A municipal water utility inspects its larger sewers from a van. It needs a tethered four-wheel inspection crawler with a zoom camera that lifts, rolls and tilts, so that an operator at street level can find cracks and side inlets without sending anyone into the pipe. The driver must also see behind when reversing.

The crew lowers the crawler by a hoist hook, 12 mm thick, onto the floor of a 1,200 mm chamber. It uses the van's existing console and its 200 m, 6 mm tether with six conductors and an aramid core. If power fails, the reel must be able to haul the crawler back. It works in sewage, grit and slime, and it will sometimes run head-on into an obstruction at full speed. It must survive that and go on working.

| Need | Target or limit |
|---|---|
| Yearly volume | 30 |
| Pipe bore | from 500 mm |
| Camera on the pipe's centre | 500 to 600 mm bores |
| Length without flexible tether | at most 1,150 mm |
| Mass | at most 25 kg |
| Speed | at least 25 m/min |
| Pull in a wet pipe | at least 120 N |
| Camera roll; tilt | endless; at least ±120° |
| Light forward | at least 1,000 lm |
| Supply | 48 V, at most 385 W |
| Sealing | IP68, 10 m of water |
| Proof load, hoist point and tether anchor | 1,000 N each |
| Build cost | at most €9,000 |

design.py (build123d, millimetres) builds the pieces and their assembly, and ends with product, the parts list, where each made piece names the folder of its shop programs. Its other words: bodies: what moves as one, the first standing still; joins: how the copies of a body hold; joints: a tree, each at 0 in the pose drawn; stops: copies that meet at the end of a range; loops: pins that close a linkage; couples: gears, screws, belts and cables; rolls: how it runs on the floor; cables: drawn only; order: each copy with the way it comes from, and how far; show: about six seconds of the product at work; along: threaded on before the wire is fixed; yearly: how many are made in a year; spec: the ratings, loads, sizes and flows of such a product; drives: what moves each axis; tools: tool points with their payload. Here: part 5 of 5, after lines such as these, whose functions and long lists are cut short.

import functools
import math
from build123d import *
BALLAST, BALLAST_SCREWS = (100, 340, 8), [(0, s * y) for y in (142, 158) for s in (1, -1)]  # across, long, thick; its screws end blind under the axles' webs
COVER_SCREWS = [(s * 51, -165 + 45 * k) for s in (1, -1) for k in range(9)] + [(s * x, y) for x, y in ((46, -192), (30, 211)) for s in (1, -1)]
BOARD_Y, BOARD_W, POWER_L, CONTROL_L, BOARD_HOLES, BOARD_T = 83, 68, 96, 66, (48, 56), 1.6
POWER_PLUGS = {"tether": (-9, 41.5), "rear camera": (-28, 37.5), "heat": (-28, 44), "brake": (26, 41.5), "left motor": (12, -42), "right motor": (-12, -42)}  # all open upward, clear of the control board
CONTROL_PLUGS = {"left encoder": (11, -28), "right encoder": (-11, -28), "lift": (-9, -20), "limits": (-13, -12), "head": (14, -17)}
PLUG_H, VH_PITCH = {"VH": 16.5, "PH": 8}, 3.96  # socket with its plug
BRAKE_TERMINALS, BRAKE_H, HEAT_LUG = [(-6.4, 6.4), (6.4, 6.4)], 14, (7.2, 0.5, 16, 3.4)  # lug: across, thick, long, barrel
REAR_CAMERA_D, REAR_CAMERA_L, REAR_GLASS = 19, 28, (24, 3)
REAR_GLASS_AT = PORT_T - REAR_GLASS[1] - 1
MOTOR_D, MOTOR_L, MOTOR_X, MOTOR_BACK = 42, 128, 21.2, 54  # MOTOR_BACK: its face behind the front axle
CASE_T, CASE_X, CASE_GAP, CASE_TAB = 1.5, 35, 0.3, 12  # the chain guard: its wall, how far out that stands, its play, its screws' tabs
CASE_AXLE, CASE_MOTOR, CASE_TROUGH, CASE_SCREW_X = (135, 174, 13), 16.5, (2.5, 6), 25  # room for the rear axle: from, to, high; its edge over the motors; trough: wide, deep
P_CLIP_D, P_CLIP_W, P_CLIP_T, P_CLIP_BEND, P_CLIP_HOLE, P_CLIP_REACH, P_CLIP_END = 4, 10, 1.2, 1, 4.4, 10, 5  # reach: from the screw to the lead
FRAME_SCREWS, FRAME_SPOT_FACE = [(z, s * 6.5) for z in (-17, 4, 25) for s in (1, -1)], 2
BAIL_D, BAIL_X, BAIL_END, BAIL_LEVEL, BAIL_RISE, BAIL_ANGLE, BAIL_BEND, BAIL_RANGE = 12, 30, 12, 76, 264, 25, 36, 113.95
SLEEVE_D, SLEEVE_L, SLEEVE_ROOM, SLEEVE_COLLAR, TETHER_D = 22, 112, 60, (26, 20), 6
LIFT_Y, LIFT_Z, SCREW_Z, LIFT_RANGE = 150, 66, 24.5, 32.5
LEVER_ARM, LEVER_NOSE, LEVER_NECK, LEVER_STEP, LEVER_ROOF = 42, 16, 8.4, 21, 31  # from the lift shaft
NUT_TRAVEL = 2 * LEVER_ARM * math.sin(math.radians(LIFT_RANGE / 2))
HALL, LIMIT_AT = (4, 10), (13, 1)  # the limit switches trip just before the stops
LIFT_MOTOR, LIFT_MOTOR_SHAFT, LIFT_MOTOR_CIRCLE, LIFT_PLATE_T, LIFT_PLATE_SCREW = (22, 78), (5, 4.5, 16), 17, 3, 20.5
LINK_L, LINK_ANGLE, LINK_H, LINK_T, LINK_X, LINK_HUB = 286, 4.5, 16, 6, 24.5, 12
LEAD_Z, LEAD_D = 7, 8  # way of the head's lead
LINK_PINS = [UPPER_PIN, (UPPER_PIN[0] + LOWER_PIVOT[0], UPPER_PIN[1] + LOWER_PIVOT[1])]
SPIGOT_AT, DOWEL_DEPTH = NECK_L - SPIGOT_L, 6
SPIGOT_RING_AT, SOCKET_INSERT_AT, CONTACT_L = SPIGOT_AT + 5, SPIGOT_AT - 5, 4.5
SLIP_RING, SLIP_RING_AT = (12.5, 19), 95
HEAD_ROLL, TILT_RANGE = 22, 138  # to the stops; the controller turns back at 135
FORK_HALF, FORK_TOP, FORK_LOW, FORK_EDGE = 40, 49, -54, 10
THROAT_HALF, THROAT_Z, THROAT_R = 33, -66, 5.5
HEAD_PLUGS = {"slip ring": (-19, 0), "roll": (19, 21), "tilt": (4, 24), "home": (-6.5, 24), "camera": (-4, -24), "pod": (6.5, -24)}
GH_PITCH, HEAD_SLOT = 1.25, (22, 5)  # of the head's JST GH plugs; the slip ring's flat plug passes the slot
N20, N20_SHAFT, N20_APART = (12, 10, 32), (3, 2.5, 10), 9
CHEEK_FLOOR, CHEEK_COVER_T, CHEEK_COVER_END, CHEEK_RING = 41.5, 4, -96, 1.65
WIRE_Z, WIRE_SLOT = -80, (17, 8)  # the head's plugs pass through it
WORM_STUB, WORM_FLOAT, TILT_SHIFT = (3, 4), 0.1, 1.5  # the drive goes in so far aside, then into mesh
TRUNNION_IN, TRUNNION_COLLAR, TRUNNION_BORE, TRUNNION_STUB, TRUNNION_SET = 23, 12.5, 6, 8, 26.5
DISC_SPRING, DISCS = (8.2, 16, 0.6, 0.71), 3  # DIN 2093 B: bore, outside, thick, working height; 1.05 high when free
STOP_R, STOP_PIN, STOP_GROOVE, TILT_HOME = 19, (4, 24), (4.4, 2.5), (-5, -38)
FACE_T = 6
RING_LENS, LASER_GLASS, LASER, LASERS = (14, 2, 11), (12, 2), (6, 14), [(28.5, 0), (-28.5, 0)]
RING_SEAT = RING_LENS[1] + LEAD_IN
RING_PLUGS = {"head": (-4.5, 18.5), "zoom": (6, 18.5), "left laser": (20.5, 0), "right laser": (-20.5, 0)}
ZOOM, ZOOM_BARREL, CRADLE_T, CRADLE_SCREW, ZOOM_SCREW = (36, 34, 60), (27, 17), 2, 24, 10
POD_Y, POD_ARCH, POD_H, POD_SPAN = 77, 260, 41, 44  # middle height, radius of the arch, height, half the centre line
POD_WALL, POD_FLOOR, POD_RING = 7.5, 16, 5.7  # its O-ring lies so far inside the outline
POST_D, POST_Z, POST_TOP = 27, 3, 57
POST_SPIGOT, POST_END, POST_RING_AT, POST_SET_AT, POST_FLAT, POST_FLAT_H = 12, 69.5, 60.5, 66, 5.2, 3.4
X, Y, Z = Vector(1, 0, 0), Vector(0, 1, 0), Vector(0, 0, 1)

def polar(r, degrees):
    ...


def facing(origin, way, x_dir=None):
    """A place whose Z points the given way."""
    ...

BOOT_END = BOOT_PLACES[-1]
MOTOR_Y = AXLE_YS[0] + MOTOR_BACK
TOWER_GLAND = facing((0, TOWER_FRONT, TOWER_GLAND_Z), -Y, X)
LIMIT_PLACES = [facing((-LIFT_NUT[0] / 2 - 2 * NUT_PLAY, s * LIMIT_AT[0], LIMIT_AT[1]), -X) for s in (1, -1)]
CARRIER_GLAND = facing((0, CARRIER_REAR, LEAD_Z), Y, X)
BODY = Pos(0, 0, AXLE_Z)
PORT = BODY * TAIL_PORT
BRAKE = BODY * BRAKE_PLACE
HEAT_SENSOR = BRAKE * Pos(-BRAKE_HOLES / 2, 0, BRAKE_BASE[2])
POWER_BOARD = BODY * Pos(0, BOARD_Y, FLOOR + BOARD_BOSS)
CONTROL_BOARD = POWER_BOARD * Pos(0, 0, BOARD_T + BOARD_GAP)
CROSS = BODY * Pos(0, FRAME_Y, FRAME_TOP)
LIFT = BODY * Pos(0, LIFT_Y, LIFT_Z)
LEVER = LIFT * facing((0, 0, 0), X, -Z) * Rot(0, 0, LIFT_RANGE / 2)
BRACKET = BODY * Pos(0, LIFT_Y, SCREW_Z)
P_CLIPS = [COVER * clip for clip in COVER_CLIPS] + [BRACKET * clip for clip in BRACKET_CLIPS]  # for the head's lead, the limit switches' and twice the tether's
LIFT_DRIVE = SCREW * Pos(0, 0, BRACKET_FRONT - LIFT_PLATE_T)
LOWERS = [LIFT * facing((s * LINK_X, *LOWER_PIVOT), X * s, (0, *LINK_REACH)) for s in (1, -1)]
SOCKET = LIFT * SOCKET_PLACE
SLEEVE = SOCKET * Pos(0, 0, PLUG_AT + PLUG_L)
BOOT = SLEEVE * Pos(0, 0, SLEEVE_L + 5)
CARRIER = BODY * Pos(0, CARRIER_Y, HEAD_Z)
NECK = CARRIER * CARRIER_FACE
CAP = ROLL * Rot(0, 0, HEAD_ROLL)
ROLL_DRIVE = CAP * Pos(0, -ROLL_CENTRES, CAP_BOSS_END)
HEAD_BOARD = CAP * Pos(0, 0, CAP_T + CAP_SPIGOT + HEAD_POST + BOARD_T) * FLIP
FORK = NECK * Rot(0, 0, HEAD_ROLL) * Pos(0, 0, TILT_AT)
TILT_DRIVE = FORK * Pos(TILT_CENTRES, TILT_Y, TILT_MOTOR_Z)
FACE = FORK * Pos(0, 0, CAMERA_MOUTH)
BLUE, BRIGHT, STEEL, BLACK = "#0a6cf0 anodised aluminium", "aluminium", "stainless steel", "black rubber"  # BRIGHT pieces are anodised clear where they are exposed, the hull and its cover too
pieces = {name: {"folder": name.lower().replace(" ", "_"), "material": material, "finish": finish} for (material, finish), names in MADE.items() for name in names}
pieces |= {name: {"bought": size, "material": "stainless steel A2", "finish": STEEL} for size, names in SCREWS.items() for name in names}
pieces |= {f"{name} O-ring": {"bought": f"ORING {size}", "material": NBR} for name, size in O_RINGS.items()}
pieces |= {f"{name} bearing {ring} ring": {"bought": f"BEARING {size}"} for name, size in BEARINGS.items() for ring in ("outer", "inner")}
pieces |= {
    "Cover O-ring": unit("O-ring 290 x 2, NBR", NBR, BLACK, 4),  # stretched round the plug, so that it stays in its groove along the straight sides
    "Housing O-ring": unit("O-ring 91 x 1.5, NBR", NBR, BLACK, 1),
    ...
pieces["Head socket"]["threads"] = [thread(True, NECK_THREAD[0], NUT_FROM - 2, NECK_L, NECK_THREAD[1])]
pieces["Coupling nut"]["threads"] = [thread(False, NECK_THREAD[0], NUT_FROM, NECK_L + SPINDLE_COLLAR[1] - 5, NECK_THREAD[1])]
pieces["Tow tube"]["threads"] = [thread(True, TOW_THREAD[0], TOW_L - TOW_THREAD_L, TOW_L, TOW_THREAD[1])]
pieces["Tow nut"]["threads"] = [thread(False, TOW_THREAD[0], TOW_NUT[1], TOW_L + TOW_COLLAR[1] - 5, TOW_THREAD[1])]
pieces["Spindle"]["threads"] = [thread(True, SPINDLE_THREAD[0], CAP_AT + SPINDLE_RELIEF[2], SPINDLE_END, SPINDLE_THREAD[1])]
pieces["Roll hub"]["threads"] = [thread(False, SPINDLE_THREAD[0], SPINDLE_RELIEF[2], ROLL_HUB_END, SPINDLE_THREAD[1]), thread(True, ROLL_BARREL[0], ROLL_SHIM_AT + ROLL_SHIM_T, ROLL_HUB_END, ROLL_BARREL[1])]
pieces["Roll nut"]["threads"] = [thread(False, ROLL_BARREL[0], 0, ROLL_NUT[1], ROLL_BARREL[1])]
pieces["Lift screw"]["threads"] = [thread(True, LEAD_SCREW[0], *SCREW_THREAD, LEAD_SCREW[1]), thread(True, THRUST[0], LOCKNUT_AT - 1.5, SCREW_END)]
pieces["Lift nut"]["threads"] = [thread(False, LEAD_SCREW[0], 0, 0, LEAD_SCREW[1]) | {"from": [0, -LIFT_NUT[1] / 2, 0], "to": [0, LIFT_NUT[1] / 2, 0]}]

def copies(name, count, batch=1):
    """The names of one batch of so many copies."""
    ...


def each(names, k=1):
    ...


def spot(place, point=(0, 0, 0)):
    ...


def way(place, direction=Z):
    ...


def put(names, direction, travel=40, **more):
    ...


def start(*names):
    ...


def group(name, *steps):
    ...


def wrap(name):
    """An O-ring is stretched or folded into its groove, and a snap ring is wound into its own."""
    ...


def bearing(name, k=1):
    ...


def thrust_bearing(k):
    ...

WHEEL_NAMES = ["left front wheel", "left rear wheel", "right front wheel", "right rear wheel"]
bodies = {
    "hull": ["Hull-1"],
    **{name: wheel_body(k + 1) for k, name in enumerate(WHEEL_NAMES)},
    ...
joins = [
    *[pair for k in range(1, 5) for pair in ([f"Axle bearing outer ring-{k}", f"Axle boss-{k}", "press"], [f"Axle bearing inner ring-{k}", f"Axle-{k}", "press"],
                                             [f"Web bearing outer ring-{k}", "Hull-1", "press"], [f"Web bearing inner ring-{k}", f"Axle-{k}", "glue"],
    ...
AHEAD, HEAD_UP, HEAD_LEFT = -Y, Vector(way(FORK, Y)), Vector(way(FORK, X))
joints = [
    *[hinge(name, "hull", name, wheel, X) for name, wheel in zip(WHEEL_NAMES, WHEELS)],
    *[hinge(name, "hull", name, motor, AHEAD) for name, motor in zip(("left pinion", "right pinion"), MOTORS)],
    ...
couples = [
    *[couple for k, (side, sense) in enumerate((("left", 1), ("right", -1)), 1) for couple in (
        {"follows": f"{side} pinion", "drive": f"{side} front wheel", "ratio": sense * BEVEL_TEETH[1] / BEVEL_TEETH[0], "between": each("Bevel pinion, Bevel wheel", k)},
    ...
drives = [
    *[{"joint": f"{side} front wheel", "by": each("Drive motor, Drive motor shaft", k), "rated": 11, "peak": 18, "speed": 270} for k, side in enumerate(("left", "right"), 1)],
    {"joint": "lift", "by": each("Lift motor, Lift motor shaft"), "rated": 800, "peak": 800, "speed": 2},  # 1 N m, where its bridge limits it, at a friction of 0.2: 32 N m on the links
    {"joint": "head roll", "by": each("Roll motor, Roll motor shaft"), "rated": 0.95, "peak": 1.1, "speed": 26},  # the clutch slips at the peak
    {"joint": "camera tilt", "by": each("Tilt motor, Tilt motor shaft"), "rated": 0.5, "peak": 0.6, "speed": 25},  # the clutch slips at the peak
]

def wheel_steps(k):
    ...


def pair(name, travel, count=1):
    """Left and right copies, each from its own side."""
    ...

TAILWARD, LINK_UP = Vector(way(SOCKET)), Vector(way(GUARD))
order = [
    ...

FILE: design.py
    put("@power board", Z, 65), put(copies("Board post", 4), Z, 65), put("@control board", Z, 50), put(copies("Board screw", 4), Z, 50),
    group("rear camera", start("Rear port-1"), put("Rear window-1", Y, 10), put("Rear camera-1", -Y, 30), put("Port set screw-1", Z, 10), wrap("Port O-ring-1")),
    put("@rear camera", Y, 35), put(copies("Port screw", 4), Y, 20),
    put("Chain guard-1", Z, 65), put(copies("Chain guard screw", 3), Z, 65),
    *[step for k in (1, 2) for step in (group(f"shoe {k}", start(f"Chain shoe-{k}"), put(f"Shoe pad-{k}", Z, 6)), put(f"@shoe {k}", Z, 20))],
    group("lift drive", start("Screw bracket-1"), put("Tail bush-1", Y, 10), put(copies("Limit switch", 2), -X, 12), put(thrust_bearing(1), -Y, 70), put("Lift nut-1", Z, 25),
          group("lift screw", start("Lift screw-1"), put(bearing("Screw"), -Y, 10)), put("@lift screw", -Y, 90), put(thrust_bearing(2), Y, 15), put("Thrust nut-1", Y, 12),
          group("lift motor", start(*each("Lift motor, Lift motor shaft")), put("Lift motor plate-1", Y, 25), put(copies("Lift motor screw", 4), Y, 25)),
          put("@lift motor", -Y, 20), put(copies("Lift plate screw", 2), -Y, 90), put(copies("Lift set screw", 2), Z, 12), put(copies("Lead clip", 2, 2), X, 15), put(copies("Clip screw", 2, 2), X, 15)),
    group("lift housing", start("Lift housing-1"), *pair("Link pivot", 20), *[group(f"bush {k}", start(f"Lift bush-{k}"), wrap(f"Lift O-ring-{k}")) for k in (1, 2)], put("@bush 2", -X, 25),
          group("lever", start("Lift lever-1"), put("Lift magnet-1", -X, 6)), put("@lever", -Z, 45), put("Lift shaft-1", X, 60), put("@bush 1", X, 30), put("Gland-1", -Y, 15),
          put("Tether socket-1", TAILWARD, 20), put("Tow tube-1", TAILWARD, 22), put(copies("Tow screw", 4), TAILWARD, 70), put("Housing O-ring-1", -Z, 30)),
    group("cover", start("Top cover-1"), wrap("Cover O-ring-1"), put("@lift housing", Z, 30), put(copies("Housing screw", 2), -Z, 25), put("@lift drive", -Z, 30), put(copies("Bracket screw", 4), -Z, 45),
          put(copies("Lead clip", 2), -Z, 30), put(copies("Clip screw", 2), -Z, 30)),
    put("@cover", Z, 40), put(copies("Cover screw", len(COVER_SCREWS)), Z, 20), put(copies("Bail rest", 2), Y, 60), put(copies("Rest screw", 4), Y, 65),

    group("carrier", start("Carrier-1"), put(copies("Link pin", 2), X, 65), put("Gland-2", Y, 15), put("Socket O-ring-1", AHEAD, 80),
          group("head socket", start("Head socket-1"), put("Socket insert-1", AHEAD, 25), put("Neck dowel-1", AHEAD, 12)), put("@head socket", AHEAD, 80), put(copies("Neck screw", 4), AHEAD, 90)),
    *[group(f"upper link {k}", start(f"Upper link-{k}"), put(f"Link bush-{k}", -side, 12)) for k, side in ((1, X), (2, -X))],
    *[group(f"lower link {k}", start(f"Lower link-{k}"), put(copies("Link bush", 2, k + 1), -side, 12)) for k, side in ((1, X), (2, -X))],
    put("@upper link 1", X, 50), put("Lift washer-1", X, 40), put("Lift shaft screw-1", X, 40), {"put": ["@carrier"], "path": [[-8, 0, 0], [0, 0, 70]]},
    put("@upper link 2", -X, 50), put("Lift washer-2", -X, 40), put("Lift shaft screw-2", -X, 40),
    {"put": ["@lower link 1"], "path": [[14, 0, 0], [0, 0, 70]]}, put("Link tie-1", -X, 90), {"put": ["@lower link 2"], "path": [[-14, 0, 0], [0, 0, 70]]}, *pair("Tie screw", 40),
    put(["Left plate-1", "Right plate-1"], Z, 65), *pair("Plate screw", 30, 2), put("Hood-1", Z, 40), *pair("Hood screw", 20, 2),
    put("Link guard-1", LINK_UP, 30), put(copies("Guard screw", 6), LINK_UP, 20), put(copies("Shoe screw", 2), Z, 55), put(copies("Shoe nut", 2), Z, 45),
    group("roll unit", start("Fork cap-1"), put(bearing("Roll", 2), Y, 40), put(each("Bearing spacer, Inner spacer"), Y, 30), put(bearing("Roll", 1), Y, 25), wrap("Roll circlip-1"), put("Roll seal-1", Y, 15), wrap("Cap O-ring-1"),
          group("roll motor", start(*each("Roll motor, Roll motor shaft")), put("Roll motor plate-1", AHEAD, 20), put(copies("Roll motor screw", 2), AHEAD, 15)),
          put("@roll motor", AHEAD, 40), put(copies("Roll plate screw", 4), AHEAD, 20),
          group("spindle", start("Spindle-1"), put("Slip ring-1", AHEAD, 35), put("Home magnet-1", AHEAD, 8), put("Plug insert-1", Y, 12), wrap("Spindle O-ring-1"), put("Coupling nut-1", AHEAD, 115), put("Nut keeper-1", AHEAD, 85), put("Keeper set screw-1", X, 12),
                put("Roll guard-1", AHEAD, 60)),
          put("@spindle", Y, 60), put("Roll hub-1", AHEAD, 25), put("Roll hub set screw-1", X, 45),
          *[put(name, AHEAD, 15) for name in ("Roll lining-1", "Roll gear-1", "Roll lining-2", "Roll shim-1", "Roll clutch spring-1", "Roll nut-1")], put("Roll nut set screw-1", Z, 45),
          put("Roll pinion-1", AHEAD, 15), put("Pinion steady-1", AHEAD, 20), put(copies("Pinion steady screw", 2), AHEAD, 20),
          put(copies("Head board post", 3), AHEAD, 45), put("Head board-1", AHEAD, 10), put(copies("Head board screw", 3), AHEAD, 12)),
    group("faceplate", start("Faceplate-1"), put(copies("Laser", 2), AHEAD, 20), put(["Front window-1", *copies("Ring lens", 4), *copies("Laser window", 2)], AHEAD, 10),
          put("Ring board-1", Y, 20), put(copies("Ring board screw", 2), Y, 20)),
    group("zoom", start("Zoom camera-1"), put("Zoom cradle-1", Y, 10), put(copies("Zoom screw", 2), Y, 12)),
    group("camera", start("Camera housing-1"), put("Tilt magnet-1", -HEAD_UP, 6), put("@zoom", AHEAD, 85), put(copies("Cradle screw", 2), AHEAD, 90),
          *[step for k, side in ((1, HEAD_LEFT), (2, -HEAD_LEFT)) for step in (put(f"Hatch O-ring-{k}", side, 10), put(f"Hatch-{k}", side, 10), put(copies("Hatch screw", 4, k) + [f"Purge plug-{k}"], side, 15))]),
    group("tilt motor", start(*each("Tilt motor, Tilt motor shaft")), put("Tilt motor block-1", AHEAD, 35), put(copies("Tilt motor screw", 2), AHEAD, 15), put("Tilt worm-1", AHEAD, 15), put("Tilt set screw-1", -HEAD_LEFT, 8),
          put("Worm steady-1", AHEAD, 10)),
    group("head", start("Fork-1"), put("Seal ring-1", HEAD_UP, 20), put("Seal ring-2", -HEAD_UP, 25), put(bearing("Tilt", 1), HEAD_UP, 20), put(bearing("Tilt", 2), -HEAD_UP, 25), put("@camera", AHEAD, 95),
          *[group(name.lower(), start(f"{name}-1"), *[wrap(ring) for ring in copies("Trunnion O-ring", 2, k)]) for k, name in ((1, "Wire trunnion"), (2, "Drive trunnion"))],
          put("@wire trunnion", HEAD_UP, 35), put("@drive trunnion", -HEAD_UP, 40), put(copies("Trunnion set screw", 2), AHEAD, 45), put(["Stop pin-1", "Tilt sensor-1"], -HEAD_UP, 30),
          put("Face O-ring-1", AHEAD, 10), put("@faceplate", AHEAD, 20), put(copies("Face screw", 4), AHEAD, 20),
          put("Tilt wheel-1", -HEAD_UP, 15), *[put(spring, -HEAD_UP, 12) for spring in copies("Clutch spring", DISCS)], put("Clutch washer-1", -HEAD_UP, 12), put("Clutch screw-1", -HEAD_UP, 15),
          {"put": ["@tilt motor"], "path": [list(HEAD_LEFT * TILT_SHIFT), list(HEAD_UP * -20)]}, put(copies("Tilt block screw", 2) + ["Steady screw-1"], -HEAD_UP, 20),
          put("@roll unit", Y, 60), put(copies("Cap screw", 4), Y, 80),
          put("Lower O-ring-1", -HEAD_UP, 10), put("Lower cover-1", -HEAD_UP, 10), put(copies("Lower cover screw", 8), -HEAD_UP, 15),
          put("Upper O-ring-1", HEAD_UP, 10), put("Upper cover-1", HEAD_UP, 15), put(copies("Upper cover screw", 6), HEAD_UP, 15),
          put(copies("Pod dowel", 2), HEAD_UP, 20), wrap("Post O-ring-1"), put("Lamp pod-1", HEAD_UP, 20), put("Pod set screw-1", AHEAD, 30), put("Pod board-1", AHEAD, 25), put(copies("Pod board screw", 2), AHEAD, 30), put("Pod O-ring-1", AHEAD, 10),
          group("bezel", start("Pod bezel-1"), put(copies("Pod lens", 4), Y, 10)), put("@bezel", AHEAD, 20), put(copies("Bezel screw", 8), AHEAD, 15)),
    put("@head", AHEAD, 70),
    *pair("Upright", 20), *pair("Frame screw", 25, len(FRAME_SCREWS)), put("Crosspiece-1", Z, 55), *pair("Crosspiece screw", 25, 2), put("Blanking screw-1", AHEAD, 15), put("Eye bolt-1", Z, 20),
    put("Bail-1", Z, 40), *pair("Bail pivot", 40),
    group("tether", start("Tether plug-1"), wrap("Plug O-ring-1"), put("Tether sleeve-1", TAILWARD, 20), {"put": ["Tether potting-1"], "in_place": "poured"}),
    put("@tether", TAILWARD, 60), put("Tow nut-1", TAILWARD, 110), put("Tether boot-1", TAILWARD, 15),
    *[step for k in range(1, 5) for step in wheel_steps(k)],
    put("Ballast plate-1", -Z, 40), put(copies("Ballast screw", len(BALLAST_SCREWS)), -Z, 25),
]


def via(body, place, point, heading):
    return [body, spot(place, point), way(place, Vector(heading).normalized())]


def lead(d, *points, finish="grey plastic"):
    return {"d": d, "finish": finish, "through": list(points)}


def in_hull(point, heading):
    return via("hull", BODY, point, heading)


def plug(body, board, at, heading, height=BOARD_T + 3, into=0):
    """A lead's end in a socket, so far along its heading from the mouth."""
    return via(body, board, Vector(*at, height) + heading * into, heading)


def upright_plug(board, at, series):
    """A lead's end, coming down into a socket in the hull."""
    return plug("hull", board, at, -Z, BOARD_T + PLUG_H[series])


def coil(body, place, r, turns, rise):
    """Spare length wound about a place's Z, from its +X."""
    return [via(body, place, (*polar(r, 90 * k), rise * k / 4 / turns), (*polar(1, 90 * k + 90), rise / turns / math.tau / r)) for k in range(round(4 * turns) + 1)]


def hairpin(x_out, x_back, y, z):
    """Spare length that lies on the drive motors."""
    r = (x_back - x_out) / 2
    return [in_hull((x_out, 0, z), -Y), in_hull((x_out, y, z), -Y), in_hull((x_out + r, y - abs(r), z), X * r), in_hull((x_back, y, z), Y), in_hull((x_back, 20, z), Y)]


def in_clip(k, aside=0):
    """Forward through one of the P-clips."""
    middle = Pos(spot(P_CLIPS[k], (-P_CLIP_REACH, 0, P_CLIP_T + P_CLIP_D / 2 - aside)))
    return [via("hull", middle, (0, s * P_CLIP_W / 2, 0), -Y) for s in (1, -1)]


def in_trough(side, layer):
    """Forward over a rear axle, in the chain guard's trough."""
    front, rear, roof = CASE_AXLE
    return [in_hull((side * (CASE_X - CASE_TROUGH[0] / 2), y, roof + CASE_T + 1 + 2 * layer), -Y) for y in (rear + CASE_T, front - CASE_T)]


def beside_zoom(side, turns):
    """Spare length beside the zoom camera, which lets the faceplate come 80 off for plugging."""
    return coil("camera", FORK * facing((side * 25, 2, -14), -X, Y), 15, turns, 0)


def into_cheek(name, y, aside=0):
    """From a socket of the head board through the slot into a cheek, and forward at the height y."""
    x, outward = HEAD_PLUGS[name][0] + aside, Y * math.copysign(1, y)
    return [plug("fork", HEAD_BOARD, (x, HEAD_PLUGS[name][1]), -outward, BOARD_T + 2), via("fork", FORK, (x, y - outward.Y * 6.5, WIRE_Z + 1.5), outward), via("fork", FORK, (x, y, WIRE_Z + 8), Z)]


def cheek_loop(x, y, z, side, rise, aside=0):
    """50 of spare length in a cheek, which lets the roll unit come out until its plugs are in reach."""
    return coil("fork", FORK * facing((x, y, z), -Y * side, X * side), 8 + aside * side, 1, -rise * side)


# Rails: 48 V, 5 A, 8 A at peak, at the tether socket, through the power board's 10 A fuse. The board reports the rail to the console, whose isolated supply makes up the tether's drop;
#        without a report it falls back to 48 V within 0.1 s. A brake chopper holds the rail under 52 V while the console follows (190 W, 20 J) and when the motors feed back (60 W, which warms the hull 1 K a minute).
#        Its resistor lies on the hull's floor, by two wires, and takes 390 W of its 600 while switched on. By the heat sensor's lead the controller lets the wheels coast and has the console cut the supply at 70 C,
#        and a comparator stops the chopper at 85 C. The stop button cuts the supply; screw and worm then hold lift and tilt.
#        12 V, 3.5 A from the power board's 5 A converter, with a resettable fuse each for rear camera, head, and in the head for camera and pod. 3.3 V, 0.1 A from regulators on the control board and the head board.
# Drive motors: 48 V, 2 A, 3.3 A at peak; a bridge each on the power board, which limits driving and braking to 3.4 A, by the motor leads. Their encoders: control board, by the encoder leads.
# Lift motor and encoder: 12 V, limited to 1 A; bridge on the control board, by the lift lead. Its two limit switches, the lower of which is home, by their three-core leads. Inclinometer and pressure sensor sit on that board.
# Roll and tilt motors and encoders: 12 V, 0.75 A at peak; a bridge each on the head board, by the roll and tilt leads. The roll's home sensor and a moisture sensor sit on that board;
#        the tilt's home sensor, which sees the camera itself and so finds a slip of the clutch, comes to it by its three wires.
# Zoom camera, ring lamp (0.32 A, 270 lm) and lasers: head board, by the camera lead and the ring board. Pod lamp (1 A, 1,050 lm): head board, by the pod lead. Rear camera: power board.
# The head takes 12 V, 2.2 A, RS-485 and video from the control board through the head lead, the neck's connector and the slip ring.
# The leads from the cover are clipped to it; their spare length, to lift it 150 for plugging, lies between the chain guard's walls.
# The head lead goes through its glands, and the camera lead through its trunnion, with bare contacts, which are then pushed into their plugs.
cables = [
    # the tether runs back under the bail's bow, so that no pull on it bears on the bail
    lead(TETHER_D, via("hull", SLEEVE, (0, 0, -10), Z), via("hull", BOOT, (0, 0, 0), Z), via("hull", BOOT * BOOT_END, (0, 0, 0), Z), in_hull((0, 440, 154), (0, 1, 0.4)), in_hull((0, 500, 168), (0, 1, 0.1)),
         in_hull((0, 600, 164), (0, 1, -0.2)), finish=BLACK),
    lead(4, via("hull", SOCKET, (0, 0, -11), -Z), in_hull((5.6, 189.5, 46.4), (0.55, 0, -0.83)), in_hull((12.5, 189.8, 36), (0.6, 0.05, -0.8)), in_hull((22, 189, 27), (0.7, -0.3, -0.62)), in_hull((26.6, 183, 22), (0.22, -0.9, -0.38)), *in_clip(2), *in_clip(3),
         in_hull((26, 100, 5.5), (-0.15, -1, 0)), *coil("hull", BODY * facing((7.5, 94, 5.5), -Z, -Y), 15.5, 1.25, -5), in_hull((-8.3, 112, 10.5), Y), upright_plug(POWER_BOARD, POWER_PLUGS["tether"], "VH")),
    lead(2, via("hull", PORT, (0, 0, REAR_GLASS_AT - REAR_CAMERA_L), -Z), in_hull((-7, 182, 4), -X), in_hull((-20, 187, 6), (-1, 0.6, 0.5)), in_hull((-30, 187, 14), (-0.7, -0.6, 0.6)), *in_trough(-1, 1), upright_plug(POWER_BOARD, POWER_PLUGS["rear camera"], "PH")),
    lead(1.5, via("hull", HEAT_SENSOR, (-HEAT_LUG[2], 0, 2), -X), in_hull((-28, 188, 2), (-0.5, 0, 1)), *in_trough(-1, 0), in_hull((-32.5, 127, 8), (0.3, 0, -1)), upright_plug(POWER_BOARD, POWER_PLUGS["heat"], "PH")),
    *[lead(2, via("hull", BRAKE, (*at, BRAKE_H), Z), *in_trough(1, 1 - k), upright_plug(POWER_BOARD, (POWER_PLUGS["brake"][0] + (k - 0.5) * VH_PITCH, POWER_PLUGS["brake"][1]), "VH")) for k, at in enumerate(BRAKE_TERMINALS)],
    *[lead(d, in_hull((s * x, MOTOR_Y + MOTOR_L, z), Y), upright_plug(board, plugs[f"{side} {name}"], series))
      for s, side in ((1, "left"), (-1, "right")) for d, x, z, board, plugs, name, series in ((3, 12, 8, POWER_BOARD, POWER_PLUGS, "motor", "VH"), (2.5, 22, 12, CONTROL_BOARD, CONTROL_PLUGS, "encoder", "PH"))],
    lead(2.5, via("hull", LIFT_DRIVE, (0, 0, -LIFT_MOTOR[1]), -Z), *hairpin(-3, -21, -45, 24.5), in_hull((-14, 52, 14), (0.4, 1, -0.3)), upright_plug(CONTROL_BOARD, CONTROL_PLUGS["lift"], "PH")),
    *[lead(2, via("hull", BRACKET * place, (0, 0, HALL[1]), Z), in_hull((-32.5, LIFT_Y + place.position.Y - 6.5, 25.5 + k), -Y), in_hull((-27, 110, 25.8 + k), (0.5, -1, 0)), *in_clip(1, k - 1),
           *hairpin(-14, -29, -45, 29 + k), in_hull((-18, 58, 15 + k), (0.4, 1, -0.2)), upright_plug(CONTROL_BOARD, (CONTROL_PLUGS["limits"][0] + 1 - k, CONTROL_PLUGS["limits"][1]), "PH")) for place, k in zip(LIMIT_PLACES, (2, 0))],
    lead(4, via("hull", LIFT * TOWER_GLAND, (0, 0, -2), -Z), in_hull((1.5, 106, 49), (0.3, 0, -1)), in_hull((6.3, 106, 39.3), (0.8, 0, -1)), in_hull((13.5, 101.5, 30.5), (0.45, -0.8, -0.75)), *in_clip(0), in_hull((15, 32, 27), -Y), *hairpin(6, 32, -30, 28),
         in_hull((19, 52, 16), (-0.4, 1, -0.3)), upright_plug(CONTROL_BOARD, CONTROL_PLUGS["head"], "PH")),
    # cut to leave 205 between the glands' noses: folded, it lies in a bow over the links' tie; raised, it needs 199
    lead(TETHER_D, via("hull", LIFT * TOWER_GLAND, (0, 0, -2), Z), via("hull", LIFT * TOWER_GLAND, (0, 0, 18), Z),
         *[via("lower links", LOWERS[0], (along, down, side - LINK_X), heading) for along, down, side, heading in ((90, 12.4, 13.5, (1, 0.1, 0)), (114, 4.2, 9.4, (1, -0.9, -0.5)), (145, -17, -7.6, (1, -0.3, -0.2)))],
         via("carrier", CARRIER * CARRIER_GLAND, (0, 0, 18), -Z), via("carrier", CARRIER * CARRIER_GLAND, (0, 0, -7), -Z), finish=BLACK),
    lead(4, via("carrier", CARRIER * CARRIER_GLAND, (0, 0, -7), -Z), via("carrier", NECK, (0, LEAD_Z - 1, -3), Z), via("carrier", NECK, (0, 2.5, SOCKET_INSERT_AT), (0, -0.3, 1))),
    lead(4, via("carrier", NECK, (0, 0, SPIGOT_AT + CONTACT_L), Z), via("carrier", NECK, (0, 0, SLIP_RING_AT), Z)),
    lead(3, via("fork", NECK, (0, 0, SLIP_RING_AT + SLIP_RING[1] + 4), Z), via("fork", HEAD_BOARD, (0, 0, 7.5), -Z),
         *[via("fork", HEAD_BOARD, (x, y, -2), heading) for x, y, heading in ((9.5, 0, X), (20, -10.5, -Y), (9.5, -21, -X), (-4, -10.5, (-0.35, 1, 0)))], plug("fork", HEAD_BOARD, HEAD_PLUGS["slip ring"], -X, -1.6)),
    lead(2, via("fork", ROLL_DRIVE, (N20[0] / 2, 0, -17), X), via("fork", CAP, (HEAD_PLUGS["roll"][0], -HEAD_PLUGS["roll"][1], 30), Z), plug("fork", HEAD_BOARD, HEAD_PLUGS["roll"], -Z)),
    lead(2, *into_cheek("tilt", -44), *cheek_loop(11.5, -44, -60, -1, -3), via("fork", TILT_DRIVE, (0, 0, -N20[2]), Z)),
    # the home sensor's supply, ground and signal wires
    *[lead(0.9, *into_cheek("home", -50, k), *cheek_loop(1, -50, -62, -1, -2.5, k), via("fork", FORK, (TILT_HOME[0] + k, -50.5, TILT_HOME[1] - 6), Z),
           via("fork", FORK, (TILT_HOME[0] + k, -THROAT_HALF - 1 - HALL[1], TILT_HOME[1]), Y)) for k in (-GH_PITCH, 0, GH_PITCH)],
    lead(2, *into_cheek("camera", 45.2), *cheek_loop(0, 45.2, -58, -1, -2.5), via("fork", FORK, (-6, 42.7, -26), Z), via("fork", FORK, (-1, CHEEK_FLOOR + 5.5, -6.5), Z), via("fork", FORK, (0, CHEEK_FLOOR - 1, 0), -Y),
         via("camera", FORK, (0, TRUNNION_IN + 3, 0), -Y), via("camera", FORK, (-6.5, 19.5, 0), -X), via("camera", FORK, (-17, 19.5, -2), (-1, 0, -0.4)), *beside_zoom(-1, 0.75),
         via("camera", FORK, (-22, 18, 12), (0.6, 0.4, 1)), via("camera", FORK, (-9, 19.5, 25), (1, 0, 1)), plug("camera", FACE, RING_PLUGS["head"], Z, -BOARD_T - 3)),
    lead(2, *into_cheek("pod", 47.8), *cheek_loop(0, 47.8, -34, 1, -2.5), via("fork", FORK, (4, CHEEK_FLOOR + 4, -6), (-0.3, 0, 1)), via("fork", FORK, (0, FORK_TOP + 3, POST_Z), Y), via("fork", FORK, (0, POST_END + 1, POST_Z), Y),
         via("fork", FORK, (0, POD_Y, POD_FLOOR - 3), Z)),
    lead(2, plug("camera", FACE, RING_PLUGS["zoom"], -Z, -BOARD_T - 3), via("camera", FORK, (15, 19.5, 16), (0.7, 0, -1)), *beside_zoom(1, 0.5), via("camera", FORK, (26, -13, 6), Z),
         via("camera", FORK, (ZOOM[0] / 2, -13, 14), -X)),
    *[lead(1, via("camera", FACE, (*at, FACE_T - RING_SEAT - LASER[1]), -Z), plug("camera", FACE, RING_PLUGS[f"{side} laser"], Z, -BOARD_T - 3)) for side, at in zip(("left", "right"), LASERS)],
]
product = {
    "name": "Sewer inspection crawler",
    "yearly": 30,
    "pieces": pieces,
    "bodies": bodies,
    "joins": joins,
    "joints": joints,
    "loops": [{"between": ["lower links", "carrier"], "at": spot(CARRIER, (0, *LINK_PINS[1])), "axis": [1, 0, 0]},
              {"between": ["lift nut", "upper links"], "type": "slot", "at": spot(LEVER, (LEVER_ARM, 0, 0)), "axis": [1, 0, 0], "along": [0, 0, 1]}],
    "stops": [*[{"joint": "camera tilt", "at": s * TILT_RANGE, "between": each("Camera housing, Stop pin")} for s in (1, -1)],
              *[{"joint": "lift", "at": at, "between": each("Lift nut, Screw bracket")} for at in (0, round(NUT_TRAVEL, 1))],
              {"joint": "bail", "at": 0, "between": each("Bail, Bail rest")}, {"joint": "bail", "at": BAIL_RANGE, "between": each("Bail, Eye bolt")}],
    "couples": couples,
    "drives": drives,
    "rolls": {"along": [0, -1, 0], "wheels": [[name, f"Tyre-{k}"] for k, name in enumerate(WHEEL_NAMES, 1)]},
    "tools": [{"on": "Faceplate-1", "at": spot(FACE, (0, 0, FACE_T)), "payload_kg": 0}],  # head and lamp are its whole payload
    "cables": cables,
    "order": order,
    "show": [{"light": True, "seconds": 0.3}, {"move": {"roll": 450}, "seconds": 1.6}, {"move": {"lift": 22, "head roll": -HEAD_ROLL}, "seconds": 1.4}, {"move": {"camera tilt": 90}, "seconds": 0.9},
             {"move": {"head roll": 360}, "seconds": 2}, {"move": {"camera tilt": -60, "lift": 7}, "seconds": 1}, {"move": {"camera tilt": 0, "lift": 0, "roll": 0}, "seconds": 1.4}],
    "spec": {"grams": 25000, "volts": 48, "watts": 385, "ip": 68, "loads": [{"on": "Eye bolt-1", "newtons": 1000, "way": [0, 0, 1], "at": spot(CROSS, (0, 0, 28))},
                                                                          {"on": "Tether sleeve-1", "newtons": 1000, "way": [0, 1, 0], "at": spot(SLEEVE, (0, 0, SLEEVE_L))}]},
}
